Customers who bag feed, seed and minerals still stack filled bags by hand, and cannot keep staff on that job.
We want a bag palletizing robot cell to sell to them as one product.

1. Bags: up to 50 kg, 280 to 380 mm wide, 350 to 550 mm long, 50 to 130 mm thick. They are limp, and some leak powder.
2. Rate: 12 bags a minute.
3. Load: six layers on a 48 by 40 inch pallet, which stands on two more (387 mm to the top deck). The cell also lays slip sheets of 1,170 by 960 mm from its own pile.
4. Bags arrive from the site's line at 950 mm above the floor.
5. A loss of power or supply air must not drop a bag.
6. A fitter changes the bag width, about once a month.
7. Floor area: 7 by 3.5 m. The site's truck lifts 2 t on forks of 150 by 60 mm; the heavy units must move on it.
8. Supply: 460 V three-phase, 6 kW on average, and air at 6 bar.
9. Duty: 4,000 h a year indoors, 5 to 40 °C, in dust.
10. Tools must interchange with our others: ISO 9409-1-125-6-M10.
11. Safety to ISO 10218. The site supplies the fence. An overrun of the main axes at full speed must end against something solid.
12. Volume: 100 cells a year. Works cost: under USD 110,000.
13. We have a general fabrication, machining and assembly shop. Regular suppliers cast, forge, mould, extrude, print, cut gears, heat-treat, grind and coat, and sell drives, controls and pneumatics.

# The design

**What the brief comes down to**

Twelve bags a minute leave 5.0 s a cycle. A gripper that can hold 50 kg will weigh about as much again, so the arm is sized for 100 kg at its flange.

**1. One arm for bags and sheets**

A gantry would need legs and beams round the pallet, just where the truck must enter. A separate sheet dispenser would be a second machine to pay for. The cost aim decides for one arm that does both jobs.

The pick table, pallet and sheet stand lie round its swing axis. The sheet stand's centre is farthest, at √(1,922² + 1,506²) = 2,442 mm. Links of 1,075 mm and √(1,280² + 225²) = 1,300 mm on a shoulder 312 mm out reach 2,655 mm with the lower arm at its 76° limit.

A parallelogram would keep the tool level without a pitch motor, but its rods put more joints into the dust. I take a fifth powered axis and accept its cost.

**2. Fingers from below, not suction**

Suction lets go when its supply fails, and leaking bags foul it. Two jaws of eight tines therefore carry the bag from below.
- Rollers of 60 mm at 90 mm pitch leave gaps of 30 mm for tines 15 mm thick.
- Each 50 mm cylinder pushes 1,178 N at 6 bar on a 72.6 mm lever: 85 N m. At the widest setting, half a bag at twice its weight plus half the press force opens a jaw with (490 + 94) N × 0.09 m = 53 N m.
- Detented valves stay where they were last set, and a non-return valve keeps their air.
- A press plate closes the space over the tines from 190 to 30 mm.
- Rows of holes set the side plates 248, 308, 368 or 428 mm apart. Servo adjustment would cost more and be used once a month.

**3. Torque at each axis**

| Axis | Motor × ratio | Rated at joint | What it needs |
|---|---|---|---|
| Swing | 30 N m × 148 | 3,800 N m | acceleration, below |
| Shoulder | 28 × 185 | 4,400 | about 4,150 after balancing (estimate) |
| Elbow | 28 × 171 | 3,100 | about 2,100, forearm level (estimate) |
| Pitch | 8 × 109 | 490 | about 110 from an off-centre bag, plus 410 at full swing speed, below |
| Flange | 8 × 51 | 260 | about 110 from that bag at 1 g sideways |

Cycloidal reducers with their own main bearings carry the joints, and their ratings, not the motors, limit the rated torques. The shoulder's 6% to spare rests on estimated weights, without acceleration, and must be worked out again from weighed parts before release. The swing's peak is 2.5 × 3,800 = 9,500 N m. On an estimated 1,630 kg m² that gives 5.8 rad/s², so a 97° swing takes 97/130 + 2.27/5.8 = 1.14 s. Two swings and two jaw strokes of 0.3 s use 2.9 s, and 2.1 s remain for lifting and lowering. At full swing speed, 1.5 m out, gripper and bag, whose weight held out level makes about 525 N m, also pull on the pitch axis with 525 × 2.27² × 1.5/9.81 = 410 N m. With the bag's 110 that passes the rated 490, so the mean over the cycle must be worked out.

**4. Springs carry part of the arm**

At full reach the payload alone loads the shoulder with 100 × 9.81 × 2.34 = 2,300 N m, and the links add more. A larger motor and reducer would hold this all day. Three nested springs in a can are cheaper: about 35 N/mm compressed by 327 mm gives 11.4 kN, on a lever of 246 mm, or 2.8 kN m.

**5. Wrist motors at the elbow**

Motors at the wrist would load shoulder and elbow at full radius. They sit on the elbow housing and drive two concentric shafts. The inner one, 15 mm thick and over a metre long, would whirl near 1,700 rpm but must run at 2,300. An acetal bush halfway raises that to about 6,800.

**6. Cables that turn with the arm**

The swing reducer is hollow, and the pipe through it has an 88 mm bore. The harness rises on the axis, so 1,265 mm of it shares the ±180° twist. A rotary union with slip rings serves the flange, which turns ±360°.

**7. Ending an overrun**

A fixed lug would cost part of the 360° swing. A dog under the turret instead pushes a slide, which stops at about 182° either way. The drive's peak there is 9,500/0.242 = 39 kN, or 187 MPa in rails of 210 mm². At full speed the rails stretch by up to 50 mm and take about 4.9 kJ, against an estimated 4.2 kJ in the loaded arm. The slide is then renewed. A drive that still pushes adds 39 kN × 50 mm = 2.0 kJ, though, and 6.2 kJ is too much. The slide must be changed to take arm and drive together before release, and the dog and the slide's pins checked for its new pull.

Shoulder and elbow meet rubber buffers 14 mm high. At 110°/s the payload alone brings ½ × 100 × (2.34 × 1.92)² = 1.0 kJ to the shoulder's, or about 70 kN over its whole height, which crushes it. Only the shoulder's backward buffer has a solid land beside it, 13 mm high; its strength isn't shown. Before release both axes must have steel stops behind the rubber that take the whole arm and its drive. They have less room to yield than the slide: the shoulder's must hold before the balancer's springs close up or the arm strikes its can. The model doesn't have these changes yet: it still shows the unchanged swing slide, and no stops behind the other three buffers.

**8. Squaring the bag before the pick**

Rollers run each bag against an end stop, so every length has one datum. The first tines come down 90 mm from the stop. A 350 mm bag thus rests on three tines a side, 230 mm off the gripper's middle.

**9. Units the truck can lift**

The whole cell weighs about 2.8 t, over the truck's limit. Arm and pedestal form one unit of about 1.6 t (estimate), the electrical stand another, and bolted channels link them. Both have fork pockets of 190 by 70 mm inside.

**Making 100 a year**

- Turret, lower arm and elbow housing: ductile iron, sand cast with cores. The hollow shapes would take many welds, and 100 a year does not repay metal dies. They need draft and 4 mm of stock on machined faces.
- Base: cast iron, sand cast.
- Forearm and wrist housings: sand-cast A356, since their weight acts at the longest radius.
- Pedestal, stand and conveyor frames: cut, bent and welded S235. The pedestal's foot is S355. The arm's seat is milled after welding.
- Spur gears: 16MnCr5, hobbed, hardened and flank-ground, for up to 18 m/s.
- Gripper: mostly laser-cut 6061, with steel tines and stainless side plates.
- Bought: motors, reducers, bearings, bevel gears, cylinders, valves, rollers, controller and cabinet.

**Assembly and service**

1. Weld the pedestal, mill its top and fit the locating pins.
2. Build base, swing reducer, centre gear and turret, and bolt them on.
3. Add the swing motor, shoulder drive, lower arm and closed balancer.
4. Fit the elbow, then the forearm and wrist built on the bench.
5. Fit the wrist motors. Lay the harness, then close its clamps and the split covers round it.
6. Fit rotary union and gripper.
7. Place the stand, link it to the pedestal, and set the conveyors so that the tines meet the roller gaps.

Motors come out with their pinions or input gears. Gear rooms have plugs or nipples for grease; those in the lower arm's hubs lie behind the split covers. A bleed valve empties the gripper's air before service.

**Check against the brief**

1. Bags: weight to be tested by weighing the gripper, which may take 50 of the flange's 100 kg; width covered by the 308 to 428 mm settings, but to be tested with limp bags, since at the widest the tine tips stand 200 mm apart; thickness covered by the press plate at 30 to 190 mm, but to be tested at 50 mm, where the side plates overlap only the bag's top 15 mm; length to be tested. The press plate covers only about 160 mm of a 350 mm bag.
2. Rate: to be tested; 2.1 s is left for vertical moves, and the time for slip sheets must still be worked in.
3. Six layers and sheets: reach met, at 2,442 mm of about 2,500 down at the last sheet. Lifting a sheet on two cups is to be tested, and so is the pattern: empty tines stand about 380 mm past the shortest bag, and the jaws open outwards, so placing must run towards free space. The model's load mixes two bag sizes, so a pattern for each bag is still to be drawn up.
4. Infeed: met, 950 mm.
5. Loss of power or air: to be tested; valves and non-return valve are there for it.
6. Width change: met, by moving screws.
7. Floor: met, about 5.9 by 3.0 m. Lift: to be tested by weighing, about 1.6 t. Forks: met, in pockets of 190 by 70 mm.
8. Supply: 460 V and 6 bar met; average power to be tested.
9. Duty: to be tested. The upper cross shaft's bearings last about 6,000 h at full torque and speed (estimate), or 1.5 years. Their life in the real cycle, and the reducers' and springs', must be calculated before release.
10. Tool interface: met at the flange (six M10 on 125 mm, recess 80 mm), once the rotary union is taken off.
11. ISO 10218: to be assessed with the site's fence. The full-speed overrun is missed until the stops are changed as under "Ending an overrun". The swing stop is then to be tested, and so are the buffers and the stops behind them at full speed.
12. Cost: not costed, so USD 110,000 isn't shown; suppliers must be asked for prices. One arm for both jobs, the springs, sand castings and manual width setting serve it.

One limit stays: the pitch axis is sized for a hanging gripper. Held out level with a full bag it would need about 525 N m, over its rated 490, so the controller must bar that pose.

design.py (build123d, millimetres) builds the pieces and their assembly, and ends with product, the parts list, where each made piece names the folder of its shop programs. Its other words: bodies: what moves as one, the first standing still; joins: how the copies of a body hold; joints: a tree, each at 0 in the pose drawn; stops: copies that meet at the end of a range; loops: pins that close a linkage; couples: gears, screws, belts and cables; followers: pushed along until they touch; springs: their two ends; order: each copy with the way it comes from, and how far; show: about six seconds of the product at work; stands: false if it is held, hung or bolted down; mounted: what a wall, door or bench holds; beside: lies by the product; pushed: stays until it is moved on; yearly: how many are made in a year; spec: the ratings, loads, sizes and flows of such a product; drives: what moves each axis; tools: tool points with their payload; harnesses: wires and cables with their ends, holds and runs, cut to length; tolerances: datums, sizes and fits that matter, by piece. Part 1 of 7:

FILE: design.py
"""Bag palletizing cell: a five-axis arm with a finger gripper, its pedestal, cabinet stand, conveyors and sheet stand."""

import math
from bisect import bisect
from functools import cache
from itertools import accumulate
from typing import NamedTuple

from build123d import *


X, Y, Z = Vector(1, 0, 0), Vector(0, 1, 0), Vector(0, 0, 1)
BOTH = (-1, 1)
STANDING = (Align.CENTER, Align.CENTER, Align.MIN)
CUT = Mode.SUBTRACT
G_QUARTER = 13.16  # pipe thread G1/4, ISO 228
PITCH = {3: 0.5, 4: 0.7, 5: 0.8, 6: 1, 8: 1.25, 10: 1.5, 12: 1.75, 16: 2, 20: 2.5, 24: 3, G_QUARTER: 1.337}
TAP_DRILL = {3: 2.5, 4: 3.3, 5: 4.2, 6: 5, 8: 6.8, 10: 8.5, 12: 10.2, 16: 14, 20: 17.5, 24: 21, G_QUARTER: 11.8}
CLEARANCE = {3: 3.4, 4: 4.5, 5: 5.5, 6: 6.6, 8: 9, 10: 11, 12: 13.5, 16: 17.5, 20: 22}
LEAD = 0.8  # lead-in chamfer of pilots and bearing seats
STOCK = 4  # machining stock on castings
PILOT_PLAY, RUNNING_PLAY = 0.015, 0.04  # a pilot (h6) and a shaft that runs in a bush are so much under their bores
TIGHT, CUP_TIGHT = 0.011, 0.04  # a shaft (k5) and a needle bearing's cup are so much over
DOWEL_ZONE = 0.016  # position tolerance of the pairs of dowels that carry load
DIAMOND_LAND = {10: 2.5, 16: 3.5}  # of a diamond pin's head, DIN 6321 C
DIAMOND_PLAY, CLOCKING_PLAY = 0.1, 0.03  # the head is so much under its hole, and less where it clocks the wrist
BUSH_TIGHT, SEAL_TIGHT = 0.08, 0.3  # a plain bush and a shaft seal are so much over their bores
KEY_W, KEY_L, KEY_DEPTH = 5, 12, 3  # DIN 6885 A
BORE_CIRCLIPS = {35: (37, 1.6, 1.5, 3.4), 55: (58, 2.15, 2, 5)}  # DIN 472: groove diameter and width, ring thickness and breadth
NUTS = {8: (13, 6.8), 10: (16, 8.4), 16: (19, 5)}  # across flats, height; the last is a bulkhead nut
WASHERS = {8: (8.4, 16, 1.6), 10: (10.5, 20, 2), 12: (13, 24, 2.5), 20: (21, 37, 3)}  # ISO 7089, hardened to 300 HV
# The screws of arm and gripper are class 12.9 (button heads 10.9); they and the rod eye are tightened with threadlocker.


def facing(at, up):
    """A place whose z axis points along up."""
    return Plane(origin=at, x_dir=Y if abs(up.X) > 0.9 else X, z_dir=up).location


def circle_of(place, pcd, count, start=0):
    return [place * Rot(0, 0, start + 360 * k / count) * Pos(pcd / 2, 0, 0) for k in range(count)]


def grid_of(place, xs, ys):
    return [place * Pos(x, y, 0) for x in xs for y in ys]


def point(frame, *at):
    return (frame * Pos(*at)).position


def way(frame, along=Z):
    return point(frame, along) - frame.position


class Screws(NamedTuple):
    """A set of like screws: each place is under a head, and grip is what lies between head and thread."""

    m: int
    length: int
    grip: float
    places: list
    kind: str = "ISO4762"

    def on(self, *frames):
        return self._replace(places=[frame * place for frame in frames for place in self.places])

    def within(self, frame):
        return self.on(frame.inverse())

    def washered(self):
        """The same screws, each raised on a washer."""
        thick = WASHERS[self.m][2]
        return self._replace(grip=self.grip + thick, places=[place * Pos(0, 0, thick) for place in self.places])

    @property
    def backs(self):
        """Where each screw comes out of what it grips."""
        return [place * Pos(0, 0, -self.grip) * Rot(180, 0, 0) for place in self.places]

    @property
    def depth(self):
        return self.length - self.grip + max(2, math.ceil(1.5 * PITCH[self.m]))


class Seat(NamedTuple):
    """A machined round face or bore of a casting: place is the middle of its floor, and inner an island that stays."""

    name: str
    place: Location
    d: float
    depth: float
    inner: float = 0
    fit: bool = False


def pilot_seat(name, place, d, depth):
    """The seat of a pilot too large for the boring head, milled to the middle of H7."""
    return Seat(name, place, d + 0.02, depth, fit=True)


class Groove(NamedTuple):
    """A circlip's groove in a bore: place is the middle of its lower wall."""

    name: str
    place: Location
    bore: int


class Pad(NamedTuple):
    """A machined rectangular face of a casting."""

    name: str
    place: Location
    length: float
    width: float
    corner: float = 10


class Motor(NamedTuple):
    side: int
    corner: int
    length: int
    flange: int
    pilot: float
    pcd: int
    m: int
    shaft: int
    key: int
    cap: int
    angled: bool = True

    @property
    def sockets(self):
        """The mouths of the power and the encoder socket"""
        if self.angled:
            return [Pos(x, self.side / 2 + 16, 28 - self.length) for x in (13, -16)]
        return [on_pivot(self.side / 2 + SOCKET_H, Y, -behind) for behind in (105, 160)]


class Reducer(NamedTuple):
    """The output face is z = 0 and the body lies below it; the case flange reaches from -seat to -top."""

    od: int
    spigot: int
    length: int
    seat: int
    top: int
    lip: int
    carrier: int
    bore: int
    reach: int
    case_screws: Screws
    carrier_screws: Screws
    recess: int = 0

    @property
    def o_ring(self):
        """Bore and height of the O-ring on the spigot."""
        return self.spigot - 5, -self.seat - 14


# ---------------------------------------------------------------- axes
PEDESTAL_H = 1090
SHOULDER_X, SHOULDER_Z = 312, 670
LOWER_ARM_L = 1075
FOREARM_Z, FOREARM_L = 225, 1280
FLANGE_L = 215
LEAN, DIP = -15, 25.3  # lower arm from upright, forearm below the horizon
BEND = DIP - LEAN

BASE = Pos(0, 0, PEDESTAL_H)
ARM = BASE * Pos(SHOULDER_X, 0, SHOULDER_Z) * Rot(0, LEAN, 0)
ELBOW = ARM * Pos(0, 0, LOWER_ARM_L) * Rot(0, BEND, 0)
WRIST = ELBOW * Pos(FOREARM_L, 0, FOREARM_Z)
TILT = WRIST * Rot(0, -DIP, 0)
TOOL = TILT * Pos(0, 0, -FLANGE_L)


def on_swing(z, up=Z):
    return facing((0, 0, z), up)


def on_shoulder(y, up=Y):
    return facing((SHOULDER_X, y, SHOULDER_Z), up)


def on_pivot(y, up=Y, z=0):
    return facing((0, y, z), up)


def on_forearm(x, up=X):
    return facing((x, 0, FOREARM_Z), up)


def set_screw_at(shaft, z):
    """The top of an M8 x 8 set screw whose tip bears on the shaft."""
    return on_pivot(shaft / 2 + 8, Y, z)


# ---------------------------------------------------------------- motors and reducers
SWING_MOTOR = Motor(174, 50, 208, 18, 114.3, 200, 12, 35, 10, 112, False)
MAIN_MOTOR = Motor(174, 50, 188, 18, 114.3, 200, 12, 35, 10, 168)
WRIST_MOTOR = Motor(130, 38, 186, 14, 110, 145, 8, 24, 8, 118)
SHAFT_L, CAP_H, SOCKET_H, MOTOR_O_RING = 70, 34, 12, 118
CARRIER_O_RING, WRIST_O_RING, PIPE_O_RING, BOLT_O_RING = 145, 38, 104, 22  # each lies between the grease and the screw holes


def reducer(od, spigot, length, seat, top, lip, carrier, bore, reach, case, output):
    (m, long, pcd, count), (out_m, out_long, grip, out_pcd, out_count) = case, output
    return Reducer(od, spigot, length, seat, top, lip, carrier, bore, reach,
                   Screws(m, long, seat - top, circle_of(Pos(0, 0, -top), pcd, count, 180 / count)),
                   Screws(out_m, out_long, grip, circle_of(Pos(0, 0, grip), out_pcd, out_count)))


def motor_screws(motor):
    return Screws(motor.m, 30 if motor.m == 12 else 25, motor.flange, circle_of(facing((0, 0, -motor.flange), -Z), motor.pcd, 4, 45))


SHOULDER_RV = reducer(370, 310, 140, 80, 45, 14, 270, 56, 182, (12, 60, 340, 16), (16, 60, 35, 200, 12))
ELBOW_RV = reducer(325, 280, 125, 70, 40, 14, 245, 56, 147, (12, 50, 304, 12), (16, 55, 30, 176, 10))
PITCH_RV = reducer(170, 140, 58, 36, 16, 6, 112, 24, 63, (6, 35, 155, 12), (8, 30, 17, 88, 8))
PITCH_RV = PITCH_RV._replace(carrier_screws=PITCH_RV.carrier_screws.washered())
FLANGE_RV, CARRIER_RECESS = reducer(140, 114, 46, 26, 10, 6, 96, 32, 44, (6, 25, 128, 8), (8, 20, 7, 62, 8)), 8
FLANGE_RV = FLANGE_RV._replace(recess=84, carrier_screws=FLANGE_RV.carrier_screws.on(Pos(0, 0, -CARRIER_RECESS)))
SHOULDER_OUT, ELBOW_OUT, PITCH_OUT, FLANGE_T = 140, 175, 108, 15
SHOULDER_RV_AT, ELBOW_RV_AT, PITCH_RV_AT = on_shoulder(SHOULDER_OUT), on_pivot(ELBOW_OUT), on_pivot(PITCH_OUT)
FLANGE_RV_AT = on_swing(FLANGE_T - FLANGE_L, -Z)
SHOULDER_MOTOR_Y, ELBOW_MOTOR_Y = -50, 20
SHOULDER_MOTOR_AT, ELBOW_MOTOR_AT = on_shoulder(SHOULDER_MOTOR_Y), on_pivot(ELBOW_MOTOR_Y) * Rot(0, 0, 180)
DRAW_SCREW = Screws(8, 30, 12, [Pos(0, 0, SHAFT_L + 12)])

# ---------------------------------------------------------------- base and swing axis
BASE_W, FOOT_T, DECK_UNDER, DECK_TOP = 620, 44, 178, 215
SWING_OD, SWING_SPIGOT, SWING_CARRIER, SWING_LOW, SWING_NECK, SWING_TOP = 440, 372, 400, 170, 278, 295
PIPE_D, PIPE_BORE, PIPE_TOP = 100, 88, 360
SWING_MODULE, SWING_PINION_Z, CENTRE_GEAR_Z = 2.5, 24, 96
CENTRE_GEAR_AT, CENTRE_GEAR_T, CENTRE_GEAR_BORE = 300, 30, 116
CENTRE_GEAR_SEAT = 125 - CUP_TIGHT  # bearing 6820, P7 for its turning outer ring
SWING_OFFSET = SWING_MODULE * (SWING_PINION_Z + CENTRE_GEAR_Z) / 2
SWING_MOTOR_Z, SWING_PINION_L = 492, 185
SWING_PINION_FACE, SWING_PINION_BORE_L, PINION_BEARING_AT = CENTRE_GEAR_T + 2, SHAFT_L - 8, 48  # a bearing 6910 carries the pinion just above its teeth
SWING_MOTOR_AT = Pos(0, -SWING_OFFSET, SWING_MOTOR_Z)
SWING_STATOR_AT = SWING_MOTOR_AT * Rot(0, 180, 0)
BASE_SPOTS = [Pos(i * x, j * y, FOOT_T) for x, y in ((270, 205), (205, 270)) for i in BOTH for j in BOTH]
BASE_BOLTS = Screws(20, 80, FOOT_T, BASE_SPOTS).washered()
BASE_DOWELS, BASE_DOWEL_D, BASE_DOWEL_L = [Pos(s * 272, s * 272, 0) for s in BOTH], 16, 40
SWING_CASE_SCREWS = Screws(12, 60, DECK_TOP - DECK_UNDER, circle_of(on_swing(DECK_UNDER, -Z), 408, 16))
SWING_CARRIER_SCREWS = Screws(16, 150, SWING_TOP - SWING_LOW, circle_of(on_swing(SWING_LOW, -Z), 296, 12, 90)[1:])  # none at the pinion
PIPE_SCREWS = Screws(6, 20, 8, circle_of(on_swing(SWING_LOW - 8, -Z), 122, 4))
CENTRE_GEAR_SCREWS = Screws(8, 40, CENTRE_GEAR_T, circle_of(Pos(0, 0, CENTRE_GEAR_T), 156, 6))
BOX_BACK, BOX_FRONT, BOX_HALF, BOX_TOP, PANEL_Z, SHEET = -410, -315, 265, 205, 48, 3
COVER_SCREWS = Screws(8, 20, 2 * SHEET, grid_of(Pos(-280, 0, BOX_TOP), [0], (-135, 135)), "ISO7380")
BASE_SOCKET_AT, SIGNAL_SOCKET_AT, AIR_INLET_AT = grid_of(Pos(-368, 0, PANEL_Z), [0], (-54, 66, -139))
SIZE_24B, SIZE_10B = (130, 112), (83, 65)  # bulkhead housings of EN 175301-801: length between the screws, and of the cut-out, which is 35 wide
BASE_SOCKET_SCREWS, SIGNAL_SOCKET_SCREWS = (Screws(4, 10, SHEET, grid_of(Pos(0, 0, SHEET), (-16, 16), (-size[0] / 2, size[0] / 2))) for size in (SIZE_24B, SIZE_10B))
PANEL_WINDOW = (-125, 125, 90, 175, 12)
BATTERY_AT = Pos(-358, 125, BOX_TOP)
BATTERY_SCREWS = Screws(3, 8, 4, grid_of(Pos(0, 0, 4), [0], (-78, 78)))
USER_PORTS = grid_of(facing((-362, -BOX_HALF, 115), -Y), [0], (-40, 0, 40))
BASE_TOOLING = circle_of(Pos(0, 0, 192), 510, 4, 45)
# The swing's hard stop: a dog under the turret pushes a slide by its nose until the trailing slot ends on its pin, at 182 degrees either way.
# The two rails beside that slot (210 mm2) hold the drive's peak, 39 kN, without yielding. An overrun at full speed stretches them, by up to 50 mm
# at a mean 98 kN: 4.9 kJ, against the 4.2 of the loaded arm at full reach. The slide is renewed after such a hit
DOG_R, DOG_W, DOG_HEAD, DOG_HUB, DOG_T, DOG_STOCK = 240, 40, 22, 30, 35, 2
STOP_AT, STOP_TRAVEL, STOP_STRETCH = Pos(0, 242, DECK_TOP), 45, 50
STOP_T, STOP_RAIL, STOP_PLAY, STOP_NOSE = 15, 7, 2, (30, 38)  # the play under the pins' heads takes the plate's tolerance of +1.3
STOP_WELD = 7  # the nose's foot is bevelled all round for a single-bevel weld (ISO 9692-1, filler 308L), which is dressed flush for the dog
STOP_PIN_D, STOP_PIN_L, STOP_PIN_X, STOP_BOSS_L = 25, 60, 140, 54
STOP_PIN_SUNK = STOP_PIN_L - STOP_T - STOP_PLAY  # the shoulder stands in a bore, and keeps the shear off the thread
STOP_PINS = Screws(20, 27, 0, grid_of(STOP_AT * Pos(0, 0, -STOP_PIN_SUNK), (-STOP_PIN_X, STOP_PIN_X), [0]))

# ---------------------------------------------------------------- turret and balancer
TURRET_UNDER, TURRET_DECK, GEAR_ROOM = 283, 366, 342
DOG_AT = facing((0, -DOG_R, TURRET_UNDER), -Z)
DOG_SCREWS = Screws(12, 40, DOG_HEAD, grid_of(DOG_AT * Pos(0, 0, DOG_HEAD), (-60, 60), [0]))
DOG_DOWELS, DOG_DOWEL_D, DOG_DOWEL_L = grid_of(DOG_AT, (-36, 36), [0]), 16, 40  # they take the stop's greatest force, 125 kN, at 310 MPa
BALANCER_Y, TRUNNION_X, CRANK_R = 215, -296, 250
CHEEK_OUT, CHEEK_T = 215, 52  # from the balancer's middle
CAN_D, CAN_BORE, CAN_REAR, CAN_FRONT, CAN_LID = 290, 260, -168, 245, 25
ROD_D, PIN_D, PISTON_T, EYE_L = 45, 40, 18, 76
ROD_REACH = 506  # from the eye to the piston
TRUNNION = Vector(TRUNNION_X, BALANCER_Y, PEDESTAL_H + SHOULDER_Z)
ROD_PIN = point(ARM, -CRANK_R, BALANCER_Y, 0)
ROD_OUT = (ROD_PIN - TRUNNION).length
CAN = Plane(origin=TRUNNION, x_dir=Y, z_dir=ROD_PIN - TRUNNION).location
SPRING_FROM, SPRING_TO, SPRING_FREE = ROD_OUT - ROD_REACH, CAN_FRONT - 4, 475
# The springs give 35 N/mm together and 11.5 kN at most; their shear stress then is under 630 MPa, and they are shot peened and preset.
OUTER_SPRING, MIDDLE_SPRING, INNER_SPRING = (17, 250, 4.5), (15, 208, 5.5), (12, 170, 7.5)  # wire, outside diameter, active coils
SPRING_STEP, SPRING_PLAY = 6, 2  # steps in piston and lid centre each spring; the middle one is wound left-handed
BAND_D, BAND_W, BAND_LOW = CAN_BORE - 3, 9.7, -12.7  # the piston's guide band
PISTON_VENTS, PISTON_VENT_D = circle_of(Pos(), 100, 6, 30), 22  # the air passes the piston at 11 m/s at most
BREATHER_AT = Pos(55, 0, CAN_LID)  # lets out what the rod displaces
TRUNNIONS = [facing((TRUNNION_X, BALANCER_Y + s * CHEEK_OUT, SHOULDER_Z), Y * s) for s in BOTH]
PIN_HEAD_D, PIN_HEAD_T = 85, 8
PIN_SCREWS = Screws(6, 20, PIN_HEAD_T, circle_of(Pos(0, 0, PIN_HEAD_T), 68, 4, 45), "ISO7380")
LID_SCREWS = Screws(8, 40, CAN_LID, circle_of(Pos(0, 0, CAN_FRONT + CAN_LID), 275, 8, 22.5))
SHOULDER_CABLE_WAY = facing((196, 0, 436), Y)
BUFFER_AT = Pos(SHOULDER_X, 84, SHOULDER_Z) * Rot(0, 45, 0) * Pos(288, 0, 0)
BACK_BUFFER_AT = BUFFER_AT * Pos(-48, 64, -72) * Rot(180, 0, 0)  # a lug on the lower arm's hub meets it at a lean of -60.5
BUFFER_H = 14
BACK_LAND_H = BUFFER_H - 1  # a land beside that buffer stops the lug at -60.8, before the arm reaches the balancer
SWING_OUTLET = Pos(100, -62, TURRET_DECK)  # of the grease
TURRET_NIPPLES = [Pos(-85, 75, TURRET_DECK + 4), on_shoulder(SHOULDER_MOTOR_Y + STOCK, -Y) * Pos(130, 0, 0)]
TURRET_TOOLING = [Rot(0, 0, a) * Pos(269, 0, 305) for a in (45, 90, 153, 205, 315)]
CHEEK_TOOLING = [facing((x, 0, z), -Y) for x, z in ((-268, 724), (-286, 590), (-262, 545), (516, 474))]

# ---------------------------------------------------------------- lower arm: along it, near and far face, front and back
ARM_ROWS = [(-205, 60, 265, -205, 205, 5, 0), (60, 60, 265, -200, 197, 5, 0), (150, 60, 264, -188, 160, 5, 0),
            (270, 58, 264, -178, 126, 6, 0), (430, 66, 274, -176, 118, 6, 0), (560, 101, 290, -181, 114, 6, 0),
            (700, 140, 305, -188, 112, 6, 0), (860, 144, 314, -178, 122, 6, 0), (1000, 146, 315, -180, 168, 5, 0),
            (1258, 146, 315, -183, 183, 5, 0)]
ARM_ENDS = dict(start=(205, "y"), end=(183, "y"), at=Plane(origin=(0, 0, 0), x_dir=Z, z_dir=-X))
ARM_WALL = 15
# Each hub: its height, reducer, output face, cover face, radius of its opening, and the radius that the drum beside it needs.
HUBS = [(0, SHOULDER_RV, SHOULDER_OUT, 270, 120, 242), (LOWER_ARM_L, ELBOW_RV, ELBOW_OUT, 320, 108, 203)]
HUB_COVERS = [on_pivot(face, Y, z) for z, _, _, face, _, _ in HUBS]
HUB_SCREWS = [Screws(6, 12, SHEET, circle_of(Pos(0, 0, SHEET), 2 * hub[4] + 24, 6, 30), "ISO7380") for hub in HUBS]
FORK_LUGS = ((165, 193), (237, 265))
ROD_PIN_AT = facing((-CRANK_R, FORK_LUGS[1][1] - STOCK, 0), Y)
HUB_PORTS = [on_pivot(out + rv.carrier_screws.grip - 6, Y, z) * Pos(s * 42, 0, 0) for z, rv, out, *_ in HUBS for s in BOTH]
GLAND_D = 50

# ---------------------------------------------------------------- elbow, forearm and wrist
CASE_REAR, CASE_FRONT, CASE_HALF, CASE_TOP, CASE_LOW, FAIRING_TOP = 131, 255, 135, 365, -100, 196
WRIST_MODULE, MOTOR_PINION_Z, SHAFT_GEAR_Z, CROSS_GEAR_Z, LOWER_GEAR_Z = 2, 42, 56, 74, 50
BEVEL_MODULE, BEVEL_PINION_Z, BEVEL_WHEEL_Z, MITRE_Z = 3, 20, 40, 22
MOTOR_OFFSET, MOTOR_SPLAY = WRIST_MODULE * (MOTOR_PINION_Z + SHAFT_GEAR_Z) / 2, math.radians(43.5)
WRIST_MOTORS_AT = [on_forearm(CASE_REAR) * Pos(s * MOTOR_OFFSET * math.sin(MOTOR_SPLAY), MOTOR_OFFSET * math.cos(MOTOR_SPLAY), 0) * Rot(0, 0, 180) for s in BOTH]
GEAR_BORE, FOREARM_PILOT, NECK_L = 130, 110, 195
FOREARM_AT, FOREARM_LONG = on_forearm(CASE_FRONT), FOREARM_L - NECK_L - CASE_FRONT
FOREARM_FLANGE, NECK_FLANGE, FOREARM_PCD, NECK_PCD = 24, 14, 210, 148
FOREARM_SCREWS = Screws(12, 45, FOREARM_FLANGE, circle_of(Pos(0, 0, FOREARM_FLANGE), FOREARM_PCD, 8, 22.5)).washered()
JACK_HOLES = circle_of(Pos(0, 0, FOREARM_FLANGE), FOREARM_PCD, 4, 45)  # M8, to press the forearm off
NECK_AT = facing((-NECK_L, 0, 0), X)
NECK_SCREWS = Screws(8, 35, NECK_FLANGE, circle_of(Pos(0, 0, NECK_FLANGE), NECK_PCD, 8, 22.5)).washered()
FOREARM_DOWEL_AT, NECK_DOWEL_AT, FOREARM_DOWEL_L = Pos(0, FOREARM_PCD / 2, 0), Pos(0, NECK_PCD / 2, 0), 24  # they clock the wrist, which has no roll axis to do so
NECK_DOWEL_SUNK = 15  # in the forearm, so that its hole in the wrist's flange stays blind
ELBOW_PORTS = [facing((x, 28, z), -Y) for x, z in ((-118, 0), (0, 118))]
ELBOW_TOOLING = [facing((CASE_REAR + STOCK, y, z), -X) for y, z in ((-95, -50), (-95, 70), (-15, -50))]
LUG_TOOLING = facing((68, 70, -228), -Y)
# A post and a horn on pads of the elbow's far wall carry buffers that meet the lower arm's edges, 2 degrees past each end of the range
BUFFER_POST_AT, BUFFER_HORN_AT = (Pos(x, CASE_HALF + 10, z) * Rot(0, a, 0) * on_pivot(0) for x, z, a in ((213, 132, 18), (50, 280, 70)))
BUFFER_POST_W, BUFFER_HORN_T, BUFFER_POST_H, ELBOW_BUFFER_AT = 50, 40, 65, on_pivot(0, Y, 45)
BUFFER_POST_SCREWS = Screws(12, 80, BUFFER_POST_H, grid_of(Pos(0, 0, BUFFER_POST_H), (-14, 14), [-14]))
BUFFER_HORN_SCREWS = Screws(12, 80, BUFFER_POST_H, grid_of(Pos(0, 0, BUFFER_POST_H), [0], (-118, -156)))
HARNESS_PLATE_SCREWS = Screws(6, 12, STOCK, [facing((CASE_REAR, y, z), -X) for y, z in ((-110, 125), (-110, 210), (60, 210))], "ISO7380")
TUBE_D, TUBE_BORE, TUBE_FROM, TUBE_TO = 30, 21, 188, FOREARM_L - 46.2
SHAFT_D, SHAFT_FROM, SHAFT_TO = 15, 156, FOREARM_L - 16
# A bush halfway lifts the inner shaft's whirling speed from 1700 to 6800 rpm, clear of its 2300. Two O-rings centre it in the tube's drawn bore
# and keep it from turning (squeezed 11 to 22% over the bore's scatter), and a pin through the tube's wall stands in the groove between them
STEADY_D, STEADY_BORE, STEADY_L, STEADY_O_RING, STEADY_PIN = 19.5, 15.1, 30, (17, 1.8), (3, 6)
STEADY_AT = (TUBE_TO - TUBE_FROM - STEADY_L) / 2
STEADY_GROOVES = ((5, 2.4), (STEADY_L - 5, 2.4), (STEADY_L / 2, 4))  # middle and width
STEADY_PIN_AT = facing((0, 8.7, STEADY_AT + STEADY_L / 2), Y)
TUBE_KEYS, SHAFT_KEYS, CROSS_KEYS = (22, TUBE_TO - TUBE_FROM - 22), (14, SHAFT_TO - SHAFT_FROM - 8), (8, 72)
CROSS_FROM, CROSS_L, CROSS_SEAT, CROSS_END = 16, 81.5, 39, 98  # the gear stands past the shaft's end, so that its screw clamps the bearings too
# Each cross shaft runs in two bearings 6202, 25 apart. The most loaded takes 0.85 kN at the flange's rated torque (6000 h at full speed), and 2.1 of its static 3.75 at the peak
CROSS_BEARING_D, CROSS_BEARING_W, GEAR_SPACER_L, GEAR_SHIM_T = 35, 11, 14, 2
CROSS_CLIP = CROSS_SEAT + 2 * CROSS_BEARING_W + GEAR_SPACER_L
# The wrist body's journal carries a hardened sleeve for the cheek's lip seal, and beyond it the pitch bearing
JOURNAL_D, JOURNAL_ROOT, JOURNAL_END, SEAL_SLEEVE_L, PITCH_SEAL = 80, 56, 80, 10, (85, 105, 8)
PITCH_SEAL_AT, PITCH_BEARING_AT = on_pivot(-JOURNAL_ROOT - 9), on_pivot(-JOURNAL_ROOT - SEAL_SLEEVE_L - 10)
GEAR_SCREW = Screws(6, 12, 2.5, [Pos(0, 0, CROSS_END + 2)], "ISO7380")
LOWER_SHAFT_Z = -WRIST_MODULE * (CROSS_GEAR_Z + LOWER_GEAR_Z) / 2
CHEEK_FACE, CHEEK_R, CHEEK_LOW_R, COVER_T = 105, 102, 70, 8
WRIST_COVER_AT = on_pivot(-CHEEK_FACE, -Y)
WRIST_COVER_SCREWS = Screws(5, 16, COVER_T, [Rot(0, 0, a) * Pos(94, 0, COVER_T) for a in (-30, 30, 90, 150, 210)]
                            + [Pos(0, LOWER_SHAFT_Z, COVER_T) * Rot(0, 0, a) * Pos(62.5, 0, 0) for a in (215, 325)])
PITCH_PLATE_T = 20
PITCH_PLATE_SCREWS = Screws(10, 45, PITCH_PLATE_T, [facing((x, CHEEK_FACE + PITCH_PLATE_T, z), Y) for x in (-32, 32) for z in (-120, -160)]).washered()
PITCH_DOWELS, DOWEL_D, PITCH_DOWEL_L = [facing((s * 42, CHEEK_FACE, -140), Y) for s in BOTH], 10, 28  # in blind holes; they bear the pitch's peak torque with 15 kN each
TOOL_FLANGE_D, TOOL_PCD, TOOL_RECESS, TOOL_RECESS_DEPTH = 160, 125, 80, 8  # ISO 9409-1-125-6-M10
BEVEL_SET_SCREW_AT, TUBE_BEARING_AT = 79, 88  # behind the wrist's centre
TUBE_GROOVE = (28.6, TUBE_BEARING_AT + 13 + 1.6 + TUBE_TO - FOREARM_L, 1.6)  # DIN 471 30 x 1.5: root, far wall from the front end, width

# Each gear room has a plugged inlet and outlet for its grease
CASE_PORTS = [facing((234, CASE_HALF, FOREARM_Z), Y), Pos(170, 67, CASE_TOP)]
WRIST_PORTS = [Pos(-BEVEL_SET_SCREW_AT, 0, 41.5), *(Rot(0, a, 0) * Pos(0, 25, 84) for a in (0, 90))]  # a key reaches the bevel pinion's set screw through the first
CHEEK_PORTS = [Pos(0, -93, z) * Rot(0, a, 0) * Pos(0, 0, r - 0.5) for z, a, r in ((0, 30, CHEEK_R), (LOWER_SHAFT_Z, 150, CHEEK_LOW_R))]
MITRE_PORTS = [Pos(s * 62, 0, -105.5) * Rot(0, s * 49, 0) for s in BOTH]


def meshed(driver, driver_teeth, place, teeth):
    """The place, turned about its axis until its gear's teeth fall between those of the driver."""
    crossed = abs(way(driver).dot(way(place))) < 0.5

    def pitches(own, other, count):
        toward = way(own.inverse(), way(other) if crossed else other.position - own.position)
        return math.atan2(toward.Y, toward.X) * count / math.tau

    sense = -1 if way(driver).dot(way(place)) < -0.5 else 1
    return place * Rot(0, 0, (pitches(place, driver, teeth) + sense * pitches(driver, place, driver_teeth) - 0.5) % 1 * 360 / teeth)


FLIP = Rot(180, 0, 0)
CENTRE_GEAR = BASE * Pos(0, 0, CENTRE_GEAR_AT)
SWING_ROTOR = meshed(CENTRE_GEAR, CENTRE_GEAR_Z, BASE * SWING_MOTOR_AT, SWING_PINION_Z)
OUTER_SHAFT, INNER_SHAFT = ELBOW * on_forearm(TUBE_FROM), ELBOW * on_forearm(SHAFT_FROM)
PITCH_ROTOR, FLANGE_ROTOR = (meshed(OUTER_SHAFT, SHAFT_GEAR_Z, ELBOW * place, MOTOR_PINION_Z) for place in WRIST_MOTORS_AT)
APEX = WRIST * facing((0, 0, 0), -X)
PITCH_INPUT = meshed(APEX, BEVEL_PINION_Z, WRIST * on_pivot(0), BEVEL_WHEEL_Z)
CROSS_SHAFT = meshed(APEX, MITRE_Z, WRIST * on_pivot(0, -Y), MITRE_Z)
LOWER_SHAFT = meshed(CROSS_SHAFT, CROSS_GEAR_Z, TILT * on_pivot(0, -Y, LOWER_SHAFT_Z), LOWER_GEAR_Z)
FLANGE_INPUT = meshed(LOWER_SHAFT, MITRE_Z, TILT * on_swing(LOWER_SHAFT_Z, -Z), MITRE_Z)

# ---------------------------------------------------------------- cable clamps
# Bore, height of the bore, width, height, thickness. A clamp stands on z = 0 and the cable runs along its y axis.
# Its cap squeezes a slit rubber liner onto the bundle.
TRUNK_CLAMP, BRANCH_CLAMP, TOOL_CLAMP = (44, 50, 76, 83, 20), (34, 20, 64, 41, 20), (21, 16, 48, 30, 20)
TRUNK_BUNDLE, BRANCH_BUNDLE, TOOL_BUNDLE = 37, 28, 14
FOREARM_CLAMP_PADS = [Plane(origin=(80, 0, z), x_dir=Y, z_dir=X).location for z in (210, 700)]
BASE_CLAMP_AT = Pos(-235, 0, DECK_UNDER - STOCK) * Rot(0, 0, 90) * FLIP
TURRET_CLAMP_AT = Pos(10, 185, TURRET_DECK)
# The arm's bundle hangs in a loop into the pedestal and rises from this clamp along the swing axis, so that a metre of it takes the twist.
AXIS_CLAMP_AT, CLAMP_BAR_T = on_pivot(TRUNK_CLAMP[1], -Y, 450), 10
ELBOW_CLAMP_AT = Pos(85, 141, FAIRING_TOP)
WRIST_CLAMP_AT = on_pivot(CHEEK_FACE + PITCH_PLATE_T, Y, -92)


def clamp_screws(size):
    return Screws(6, size[3] // 5 * 5 + 10, size[3], grid_of(Pos(0, 0, size[3]), (8 - size[2] / 2, size[2] / 2 - 8), [0]))


# ---------------------------------------------------------------- gripper
UNION_H, FRAME_T, FRAME_X, FRAME_Y, END_Y = 65, 12, 232, 300, 330
FRAME_UNDER = -UNION_H - FRAME_T
PIVOT_Y, PIVOT_Z, PIVOT_D, JAW_OPEN = 205, -230, 20, 38
BAR, BAR_L, BAR_OUT, BAR_DOWN = 25, 660, 35, -256  # from the pivot, with the jaw shut
LINK_T, TINE_PITCH, TINES = 15, 90, 8
PIVOT_X, BUSH_D = FRAME_X - FRAME_T, 23
JAW_SHAFT_L = 2 * PIVOT_X + 36
# ISO 15552, bore 50: pin, gap and width of the rear clevis MP2 and of the rod fork (ISO 8140, M16 x 1.5), and the root of the pin's grooves
CLEVIS, FORK = (12, 32, 60, 11.5), (16, 16, 32, 15.2)
TINE_XS = [TINE_PITCH * (k - (TINES - 1) / 2) for k in range(TINES)]
SWING_ARM_X, HANGER_X, CRANK_X, PLATE_Y = 195, 165, -100, 187
# Each jaw, with its side plate and its cylinder's lug, is screwed into rows of holes, for bags 248, 308, 368 (as drawn) or 428 wide
WIDTH_STEP = 30
WIDTHS = [Pos(0, k * WIDTH_STEP, 0) for k in (-2, -1, 0, 1)]
JAW_STROKE, JAW_CYLINDER_L, PRESS_STROKE, CUP_STROKE = 50, 290, 160, 100
CRANK_UP = JAW_STROKE / 2 / math.tan(math.radians(JAW_OPEN / 2))
HALVES = [Rot(0, 0, 0), Rot(0, 0, 180)]  # the far and the near half
JAWS = [TOOL * half * Pos(0, PIVOT_Y, PIVOT_Z) * Rot(JAW_OPEN, 0, 0) for half in HALVES]
LUG_AT = Pos(CRANK_X, PIVOT_Y - JAW_STROKE / 2 - JAW_CYLINDER_L, PIVOT_Z + CRANK_UP)
JAW_CYLINDERS = [TOOL * half * LUG_AT * Rot(-90, 0, 0) for half in HALVES]
CROSS_PINS = [Pos(-SWING_ARM_X, 0, 0), Pos(SWING_ARM_X, 0, 0), facing((CRANK_X, 0, 0), Y)]
JAW_PORTS, JAW_CAP, JAW_BARREL = (40, 165), 32.5, 30  # ISO 15552, bore 50: places of the ports, half widths
CUP_STRIPS = [JAWS[0] * Pos(-SWING_ARM_X, 75, -35), JAWS[1] * Pos(SWING_ARM_X, 75, -35) * Rot(0, 180, 0)]
CUP_REACH, STRIP_T = 80, 5
CUP_CYLINDERS = [jaw * Pos(s * (SWING_ARM_X + CUP_REACH), 92, -35) for jaw, s in zip(JAWS, BOTH)]
PRESS_AT, PRESS_DROP = Pos(0, 0, FRAME_UNDER), 275
UNION_BOLTS = Screws(10, 65, 50, circle_of(on_swing(-50, -Z), TOOL_PCD, 6)).washered()  # sunk in the union
TOOL_SCREWS = Screws(10, 35, FRAME_T, [place for start in (-30, 30) for place in circle_of(on_swing(FRAME_UNDER, -Z), TOOL_PCD, 2, start)]).washered()
TOOL_DOWEL_AT, PLATE_DOWELS = Pos(0, TOOL_PCD / 2, 0), circle_of(Pos(0, 0, -UNION_H), TOOL_PCD, 2, 90)
TOOL_DOWEL_L, TOOL_DOWEL_SUNK = 14, 8
TORQUE_SCREW = Screws(6, 30, PITCH_PLATE_T, [on_pivot(CHEEK_FACE + PITCH_PLATE_T, Y, -21)])
END_SCREWS = Screws(6, 25, FRAME_T, [facing((FRAME_X + FRAME_T, y, FRAME_UNDER + FRAME_T / 2), X) for y in (-270, -90, 90, 270)])
GUARD_SCREWS = Screws(6, 16, SHEET, [facing((s * (FRAME_X + FRAME_T / 2), END_Y + SHEET, -132), Y) for s in BOTH], "ISO7380")
HANGER_SCREWS = Screws(6, 25, FRAME_T, grid_of(Pos(0, PIVOT_Y, -UNION_H), (-HANGER_X, HANGER_X), (-8, WIDTH_STEP - 8)))
LUG_SCREWS = Screws(6, 25, FRAME_T, grid_of(Pos(CRANK_X, LUG_AT.position.Y, -UNION_H), [0], (5 - WIDTH_STEP, 5)))
PIVOT_SCREWS = Screws(8, 25, FRAME_T, [facing((FRAME_X + FRAME_T, PIVOT_Y + s * WIDTH_STEP / 2, z), X) for s in BOTH for z in (-94, -122)])
PIVOT_PLATES = [half * Pos(0, y, 0) for half in HALVES for y in (0, -2 * PIVOT_Y)]
SIDE_PLATE_SCREWS = Screws(6, 12, SHEET, [facing((s * HANGER_X, PLATE_Y - SHEET, z), -Y) for s in BOTH for z in (-385, -412)], "ISO7380")
TINE_SCREWS = Screws(8, 40, BAR, [Pos(x, BAR_OUT, BAR_DOWN + BAR / 2) for x in TINE_XS])
BAR_SCREW = Screws(8, 45, BAR, [facing((0, BAR_OUT, BAR_DOWN - BAR / 2), -Z)])
BAR_SCREWS = BAR_SCREW.on(*(Pos(s * SWING_ARM_X, 0, 0) for s in BOTH))
STRIP_SCREWS = Screws(6, 16, STRIP_T, [facing((0, STRIP_T, s * 12), Y) for s in BOTH])
CUP_SCREWS = Screws(5, 12, STRIP_T, [facing((0, -12 - STRIP_T, s * 12), -Y) for s in BOTH])
PRESS_CYLINDER_SCREWS = Screws(8, 25, FRAME_T, grid_of(Pos(0, 0, -UNION_H), (-15, 15), (-82, 82)))
PRESS_PLATE_SCREWS = Screws(8, 12, SHEET, grid_of(on_swing(-PRESS_DROP - SHEET, -Z), (-16, 16), (-30, 30)), "ISO7380")
VALVES_AT, BOARD_AT = Pos(10, 235, -UNION_H), Pos(-105, 235, -UNION_H + 10)
VALVE_SCREWS = Screws(5, 20, 10, grid_of(Pos(0, 0, 10), (-62, 62), [0]))
JAW_COILS = ("JAWS_SHUT", "JAWS_OPEN")
VALVES = {"far jaw": (-36, JAW_COILS), "press": (-12, ["PRESS"]), "cups": (12, ["CUPS"]), "near jaw": (36, JAW_COILS)}  # place and coils of each
# The two outlets of each valve: the one that its first coil gives air to, and the other.
VALVE_PORTS = {(name, coil): Pos(x, y, -FRAME_T - 2) for name, (x, _) in VALVES.items() for coil, y in (("on", -14), ("off", 14))}
CUP_TEE_AT, VALVE_PLUG_AT, VALVE_INLET = VALVE_PORTS["cups", "on"] * FLIP, VALVE_PORTS["cups", "off"] * FLIP, on_pivot(-35, -Y, 18)
CHECK_VALVE_AT, BLEED_VALVE_AT = facing((11, 27, 22), Y), facing((20, 15, 22), X)  # on the regulator's inlet and second outlet
VALVE_THREADS, REGULATOR_THREADS = Screws(5, 4, 0, [CUP_TEE_AT, VALVE_PLUG_AT]), Screws(10, 6, 0, [CHECK_VALVE_AT, BLEED_VALVE_AT])
JAW_THREADS, THROTTLE_OUTLET = Screws(G_QUARTER, 8, 0, [on_pivot(-JAW_CAP, -Y, z) for z in JAW_PORTS]), facing((22, 0, 11), X)
THROTTLES = [cylinder * port * Rot(0, 0, -45 * s) for cylinder, s in zip(JAW_CYLINDERS, BOTH) for port in JAW_THREADS.places]
BOARD_L, BOARD_W, BOARD_T = 70, 60, 1.6
BOARD_HOLES = grid_of(Pos(), (-30, 30), (-25, 25))
BOARD_SCREWS = Screws(3, 6, BOARD_T, [hole * Pos(0, 0, BOARD_T) for hole in BOARD_HOLES])
HOOD_X, HOOD_Y, HOOD_H, HOOD_T = (-195, 110), (174, 296), 78, 2
HOOD_SCREWS = Screws(5, 12, HOOD_T, grid_of(Pos(0, 0, HOOD_T - UNION_H), (HOOD_X[0] - 16, HOOD_X[1] + 16), (185, 283)), "ISO7380")
REGULATOR_AT, SENSOR_AT = Pos(45, -178, -UNION_H), Pos(200, -165, -UNION_H)
FOOT_SCREWS = Screws(5, 16, 6, grid_of(Pos(0, 0, 6), [0], (-34, 34)))
# Screwed saddles on and under the plate: each ties one lead or hose, which runs along its y axis
SADDLES = {**{name: Pos(x, y, -UNION_H) * Rot(0, 0, a) for name, x, y, a in (
    ("sensor 1", 62, 132, -100), ("sensor 2", 212, 10, 0), ("far switch", -135, 140, 140), ("near switch 1", 62, 164, -90), ("near switch 2", 140, 138, 30),
    ("regulator hose", 100, -10, 0), ("valve hose", -100, 0, 180))},
           **{name: Pos(x, y, FRAME_UNDER) * Rot(0, 0, a) * FLIP for name, x, y, a in (
    ("far jaw", -48, 80, 180), ("near jaw", 48, 80, 0), ("far cup", -115, 285, -90), ("near cup 1", -70, 140, 90), ("near cup 2", -212, 60, 180))}}
SADDLE_SCREW = Screws(4, 10, 2, [Pos(12, 0, 2)])

# ---------------------------------------------------------------- pedestal, stand and post
PED_REAR, PED_FRONT, PED_HALF, PED_TOP_HALF, PED_TOP_T, PED_TOE = -465, 425, 375, 338, 32, 100
PED_TOP_STOCK = 3  # milled off under the base once the pedestal is welded
FLOOR_T, WALL, PED_END_T = 10, 6, 10
POCKET_W, POCKET_H, POCKET_WALL, PED_POCKET_Y, STAND_POCKET_Y = 200, 80, 5, 180, 297
STAND_Y, STAND_HALF, STAND_FRONT, STAND_BACK, STAND_H, STAND_WAIST = 76, 668, -1686, -1184, 2355, 1575
RIB_Y, RIB_T, RIB_DEPTH, RIB_H = 441, 12, 104, 2428
LINK_LOW, LINK_TOP = 436, 700
STAND = Pos(STAND_BACK, STAND_Y, 0)
STAND_DEPTH, LINK_L = STAND_BACK - STAND_FRONT, PED_REAR - STAND_BACK - 10
LINK_MIDDLE = Pos(PED_REAR - LINK_L / 2, STAND_Y, (LINK_LOW + LINK_TOP) / 2)
LINKS = [LINK_MIDDLE * turn * Pos(0, RIB_Y + RIB_T / 2, 0) for turn in (Pos(), FLIP)]
LINK_BOLTS = Screws(12, 20, WALL, [facing((50 - LINK_L / 2, WALL, s * 70), Y) for s in BOTH])
CROSS_BOLTS = Screws(10, 16, WALL, [facing((PED_REAR - WALL, y, z), -X) for y in (-107, 200) for z in (460, 680)], "ISO7380")
PEDESTAL_HALVES = [Pos((PED_REAR + PED_FRONT) / 2, 0, 0) * half * Pos(-(PED_REAR + PED_FRONT) / 2, 0, 0) for half in HALVES]
HATCH_AT = facing((-20, -PED_HALF, 490), -Y)
HATCH_SCREWS = Screws(6, 10, SHEET, grid_of(Pos(0, 0, SHEET), (-262, 262), (-80, 80)), "ISO7380")
CABINET_AT, CABINET_W, CABINET_H, CABINET_D = facing((-WALL, 0, 1700), -X), 1220, 1250, 305
CONTROLLER_AT, CONTROLLER_W, CONTROLLER_H, CONTROLLER_D = facing((-WALL, -98, 698), -X), 600, 485, 455
CABINET_BOLTS = Screws(10, 16, WALL, grid_of(facing((0, 0, -WALL), -Z), (-560, 560), (-570, 570)))
CABINET_HOLE = 12  # ISO 273 coarse
CONTROLLER_BOLTS = Screws(12, 25, WALL, grid_of(facing((0, 0, -WALL), -Z), (-260, 260), (-200, 200)))
SHELF_AT = Pos(PED_REAR, 0, 203)
SHELF_CLAMP_AT = Pos(-42, -150, WALL) * Rot(0, 0, 90)
CURTAINS_AT = [facing((x, -STAND_HALF, 850), -Y) for x in (-438, -374)]
CURTAIN_L, CURTAIN_SLOT = 1420, 11  # each bar's lower screw stands in a slot
CURTAIN_SCREWS = Screws(6, 16, WALL, grid_of(facing((0, 0, -WALL), -Z), [0], (-690, 690)))
CURTAIN_GUARD_SCREWS = Screws(6, 10, SHEET, [facing((-305, -STAND_HALF - SHEET, z), -Y) for z in (762, 812)], "ISO7380")
AIR_UNIT_AT = facing((-140, -STAND_HALF, 905), -Y)
CURTAIN_SOCKET, AIR_OUTLET, AIR_SWITCH = (0, 60, 0), (85, 0, 12), (85, -70, 12)
AIR_UNIT_SCREWS = Screws(6, 16, WALL, grid_of(facing((0, 0, -WALL), -Z), (-42, 42), [0]))
POST, POST_W, POST_H = Pos(-2203, 714, 0), 50, 1620
POST_BOX_AT = facing((-POST_W / 2 - SHEET, 70, 1432), -X)
POST_BOX_SCREWS = Screws(6, 12, SHEET, grid_of(facing((0, 0, -SHEET), -Z), (-25, 90), (-105, 105)))

# ---------------------------------------------------------------- sheet stand, pallets and conveyors
RACK, RACK_X, RACK_Y, RACK_H, RACK_DECK, LEG_W, LEG_T = Pos(1922, -1506, 0), 673, 491, 895, 600, 155, 5
RACK_LEGS = [Pos(i * RACK_X, j * RACK_Y, 0) * Rot(0, 0, a) for i, j, a in ((-1, -1, 0), (1, -1, 90), (1, 1, 180), (-1, 1, 270))]
LEG_BOLTS = Screws(8, 20, LEG_T + 4, [facing(at, up) for d in (55, 110) for at, up in (((d, 0, 560), -Y), ((0, d, 560), -X))], "ISO7380")
PALLET, PALLET_L, PALLET_W, PALLET_H = Pos(162, -1440, 0), 1219, 1016, 129
BAG_H, WIDE_BAG, LONG_BAG, LAYERS = 126, (364, 338), (248, 508), 6
ROLLER_TOP, ROLLER_D, ROLLERS, FIRST_ROLLER = 950, 60, 10, 1125
ROLLER_Z = ROLLER_TOP - ROLLER_D / 2
TABLE_NEAR, TABLE_FAR, TABLE_FROM, TABLE_TO, TABLE_LOW = -170, 770, 1080, 1975, 740
ROLLER_L = TABLE_FAR - TABLE_NEAR

ROLLERS_AT = [facing((FIRST_ROLLER + k * TINE_PITCH, TABLE_NEAR, ROLLER_Z), Y) for k in range(ROLLERS)]
ROLLER_SCREWS = Screws(8, 20, WALL, [facing((0, 0, -WALL), -Z), Pos(0, 0, ROLLER_L + WALL)], "ISO7380")
GROOVES, GROOVE_R, ROUND_BELT_D = (790, 825), 27, 6  # the belts run beyond the open tines at the widest setting; stretched 11%, each passes on 65 N
LEG_TUBE, TABLE_LEG_XS, BELT_LEG_X = 80, (1130, 1925), 2535
BELT_FAR, BELT_TO, BELT_T, DRUM_D, DRUM_XS = 540, 3520, 3, 110, (2045, 3450)
BELT_W, BELT_WALL, BELT_LOW, BRACE_Z = BELT_FAR - TABLE_NEAR, 10, 790, 585
DRUM_Z = ROLLER_TOP - BELT_T - DRUM_D / 2
BELT_Y = (TABLE_NEAR + BELT_FAR) / 2
BELT_SIDES = [(TABLE_NEAR - BELT_WALL, -Y), (BELT_FAR + BELT_WALL, Y)]
DRUM_BEARINGS = [facing((x, y, DRUM_Z), up) for x in DRUM_XS for y, up in BELT_SIDES]
DRUM_BEARING_L, DRUM_BEARING_SPAN = 130, 99  # ISO 3228, oval flange for a shaft of 25: length and bolt centres
DRUM_BEARING_SCREWS = Screws(10, 25, 14, grid_of(Pos(0, 0, 14), [s * DRUM_BEARING_SPAN / 2 for s in BOTH], [0]))
HEAD_BEARINGS, TAIL_BEARINGS = DRUM_BEARINGS[:2], DRUM_BEARINGS[2:]
TAIL_BOLTS = DRUM_BEARING_SCREWS._replace(length=35, grip=14 + BELT_WALL)
TAKE_UP, JACK_LUG_X, JACK_LUG_T = (-10, 5), -192, 12  # jack screws push the tail bearings along their slots, to tension and track the belt
JACK_L = 140
JACK_HEAD_X = -DRUM_BEARING_L / 2 - JACK_L
JACK_SCREW = Screws(8, JACK_L, JACK_LUG_X - JACK_HEAD_X, [facing((JACK_HEAD_X, 0, 11), -X)], "ISO4017")
# A take-up plate and a drum guard lie on the outside of each frame; each is drawn on the far one.
FRAME_PLATES = [Pos(0, -BELT_W - 2 * BELT_WALL - SHEET, 0), Pos()]
TAKE_UP_SPOTS, DRUM_GUARD_SPOTS = ((3168, 872), (3168, 836), (3330, 836)), ((2212, 925), (2212, 890), (2212, 820))
FRAME_PLATE_SCREWS = Screws(8, 12, SHEET, [facing((x, y + up.Y * SHEET, z), up) for y, up in BELT_SIDES for x, z in TAKE_UP_SPOTS + DRUM_GUARD_SPOTS], "ISO7380")
GEARMOTOR_AT = DRUM_BEARINGS[1]
GEARMOTOR_SCREWS = Screws(10, 20, 10, grid_of(Pos(0, 120, 10), (-25, 25), [0]))
# A bar fills each nip where the belt runs onto a drum, 5 from both; the tail's follows the take-up in a slot
NIP_BAR_W, NIP_BAR_T = 40, 20
NIP_BARS = [facing((x - s * 72, TABLE_NEAR, DRUM_Z - s * 40), Y) for x, s in zip(DRUM_XS, BOTH)]
NIP_SCREWS = Screws(8, 25, BELT_WALL, [place for face in (on_swing(-BELT_WALL, -Z), on_swing(BELT_W + BELT_WALL)) for place in grid_of(face, (-10, 10), [0])], "ISO7380")
STOP_BOX_AT = facing((2920, BELT_FAR + BELT_WALL, 850), Y)
GUIDE_X, GUIDE_L, GUIDE_Z, GUIDE_GAP = 2610, 760, 1025, 185
GUIDE_ROD_D, GUIDE_ROD_L, ROD_PAD_T = 14, 335, 5
GUIDE_SIDES = [Pos(GUIDE_X, BELT_Y, 0) * half for half in HALVES]
GUIDE_POSTS = [side * Pos(s * 150, BELT_W / 2 + BELT_WALL, 0) for side in GUIDE_SIDES for s in BOTH]
GUIDE_SCREWS = Screws(8, 25, 14, [facing((0, 14, z), Y) for z in (815, 865)])
ROD_PADS = [post * on_pivot(GUIDE_GAP + SHEET - BELT_W / 2 - BELT_WALL, Y, GUIDE_Z) for post in GUIDE_POSTS]
RAIL_SCREWS = Screws(6, 10, SHEET, grid_of(on_swing(-SHEET, -Z), [0], (-22, 22)), "ISO7380")
BRIDGE_X, BRIDGE_L, BRIDGE_LOW, BRIDGE_TOP, BRIDGE_FAR = 3170, 260, 910, 1248, 700
BRIDGE_SCREWS = Screws(8, 12, SHEET, [facing((BRIDGE_X + s * 95, y + up.Y * SHEET, BRIDGE_LOW + 15), up) for y, up in BELT_SIDES for s in BOTH], "ISO7380")
GUARD_TOP = 1020
PHOTOCELLS_AT = [Pos(x, TABLE_FAR - 50, GUARD_TOP) * Rot(0, 0, 90) for x in (1150, 1935)]
PHOTOCELL_DIP = 10  # the beam slants down onto the thinnest bag, and the rollers lie beyond its cut-off
LEGS_AT = ([Pos(x, y, 0) for x in TABLE_LEG_XS for y in (TABLE_NEAR + LEG_TUBE / 2, TABLE_FAR - LEG_TUBE / 2)]
           + [Pos(BELT_LEG_X, y, 0) for y in (TABLE_NEAR + LEG_TUBE / 2, BELT_FAR - LEG_TUBE / 2)])

# Weld-on cable tie mounts: name, what it is welded to, place, and the bundle that runs along its y axis
TIE_MOUNTS = [*((name, "Post-1", POST * on_pivot(POST_W / 2, Y, z), d) for name, z, d in (("post foot", 150, 12), ("post", 1050, 7))),
              *((f"leg {k}", f"Conveyor leg-{k}", LEGS_AT[k - 1] * on_pivot(LEG_TUBE / 2, Y, 600) * Rot(0, 0, 90), d) for k, d in ((2, 16), (4, 16), (6, 6))),
              *((name, "Conveyor leg-1", LEGS_AT[0] * on_pivot(LEG_TUBE / 2, Y, z), 16) for name, z in (("leg foot", 150), ("leg 1", 560))),
              ("beam", "Table beam-1", facing((TABLE_LEG_XS[0], 350, TABLE_LOW), -Z), 16),
              ("shelf", "Cable shelf-1", SHELF_AT * Pos(-54, -205, WALL) * Rot(0, 0, 90), 24),
              ("pocket", "Pedestal pocket-1", Pos(80, -110, FLOOR_T + POCKET_H) * Rot(0, 0, 90), 16),
              *((name, "Stand back-1", STAND * facing((-WALL, y, z), -X) * Rot(0, 0, a), d) for name, y, z, a, d in (
                  ("wall", -480, 400, 0, 24), ("drop", -560, 400, 0, 12), ("skirting 1", -60, 150, 90, 12), ("skirting 2", 470, 150, 90, 12))),
              ("stand plate", "Stand foot-1", STAND * Pos(-480, 560, FLOOR_T) * Rot(0, 0, 90), 13), ("post plate", "Post foot-1", POST * Pos(100, 40, FLOOR_T) * Rot(0, 0, 90), 13)]
TIE_MOUNT_H = 6
DUCT_AT, DUCT_L, DUCT_W, DUCT_H = Pos(PED_FRONT + PED_TOE + 35, -30, 0), 480, 50, 35  # covers the conveyors' cables from pedestal to table

EARTH_SCREW = Screws(6, 8, 1.5, [Pos(0, 0, 1.5)])
STAND_EARTH, PEDESTAL_EARTH = facing((-WALL, -590, 900), -X), facing((PED_REAR + PED_END_T, -280, 270), X)
CONVEYOR_EARTH = facing((1300, TABLE_FAR + WALL, 770), Y)
BASE_EARTH, PANEL_EARTH = facing((-309.3, -100, 28), -X), facing((-382, 138, PANEL_Z), -Z)
PEDESTAL_WINDOW, STAND_WINDOW = (-215, 215, 215, 335, 15), (-400, -170, 200, 320, 30)  # cable ways, edged with rubber


# ================================================================ features
def outline(points):
    """A face through corners (x, y) or (x, y, radius)."""
    ends = []
    for before, here, after in zip([points[-1], *points], points, [*points[1:], points[0]]):
        corner = Vector(*here[:2])
        if len(here) == 2:
            ends.append((corner, None, corner))
            continue
        u, v = ((Vector(*p[:2]) - corner).normalized() for p in (before, after))
        half = math.acos(u.dot(v)) / 2
        run = here[2] / math.tan(half)
        ends.append((corner + u * run, corner + (u + v).normalized() * (here[2] / math.sin(half) - here[2]), corner + v * run))
    edges = []
    for (start, middle, end), following in zip(ends, [*ends[1:], ends[0]]):
        if middle is not None:
            edges.append(Edge.make_three_point_arc(start, middle, end))
        if (following[0] - end).length > 1e-6:
            edges.append(Edge.make_line(end, following[0]))
    return Face(Wire(edges))


def oblong(x0, x1, y0, y1, r=0):
    return outline([(*p, r) if r else p for p in ((x0, y0), (x1, y0), (x1, y1), (x0, y1))])


def octagon(side, corner):
    a, b = side / 2, side / 2 - corner
    return outline([(a, -b), (a, b), (b, a), (-b, a), (-a, b), (-a, -b), (-b, -a), (b, -a)])
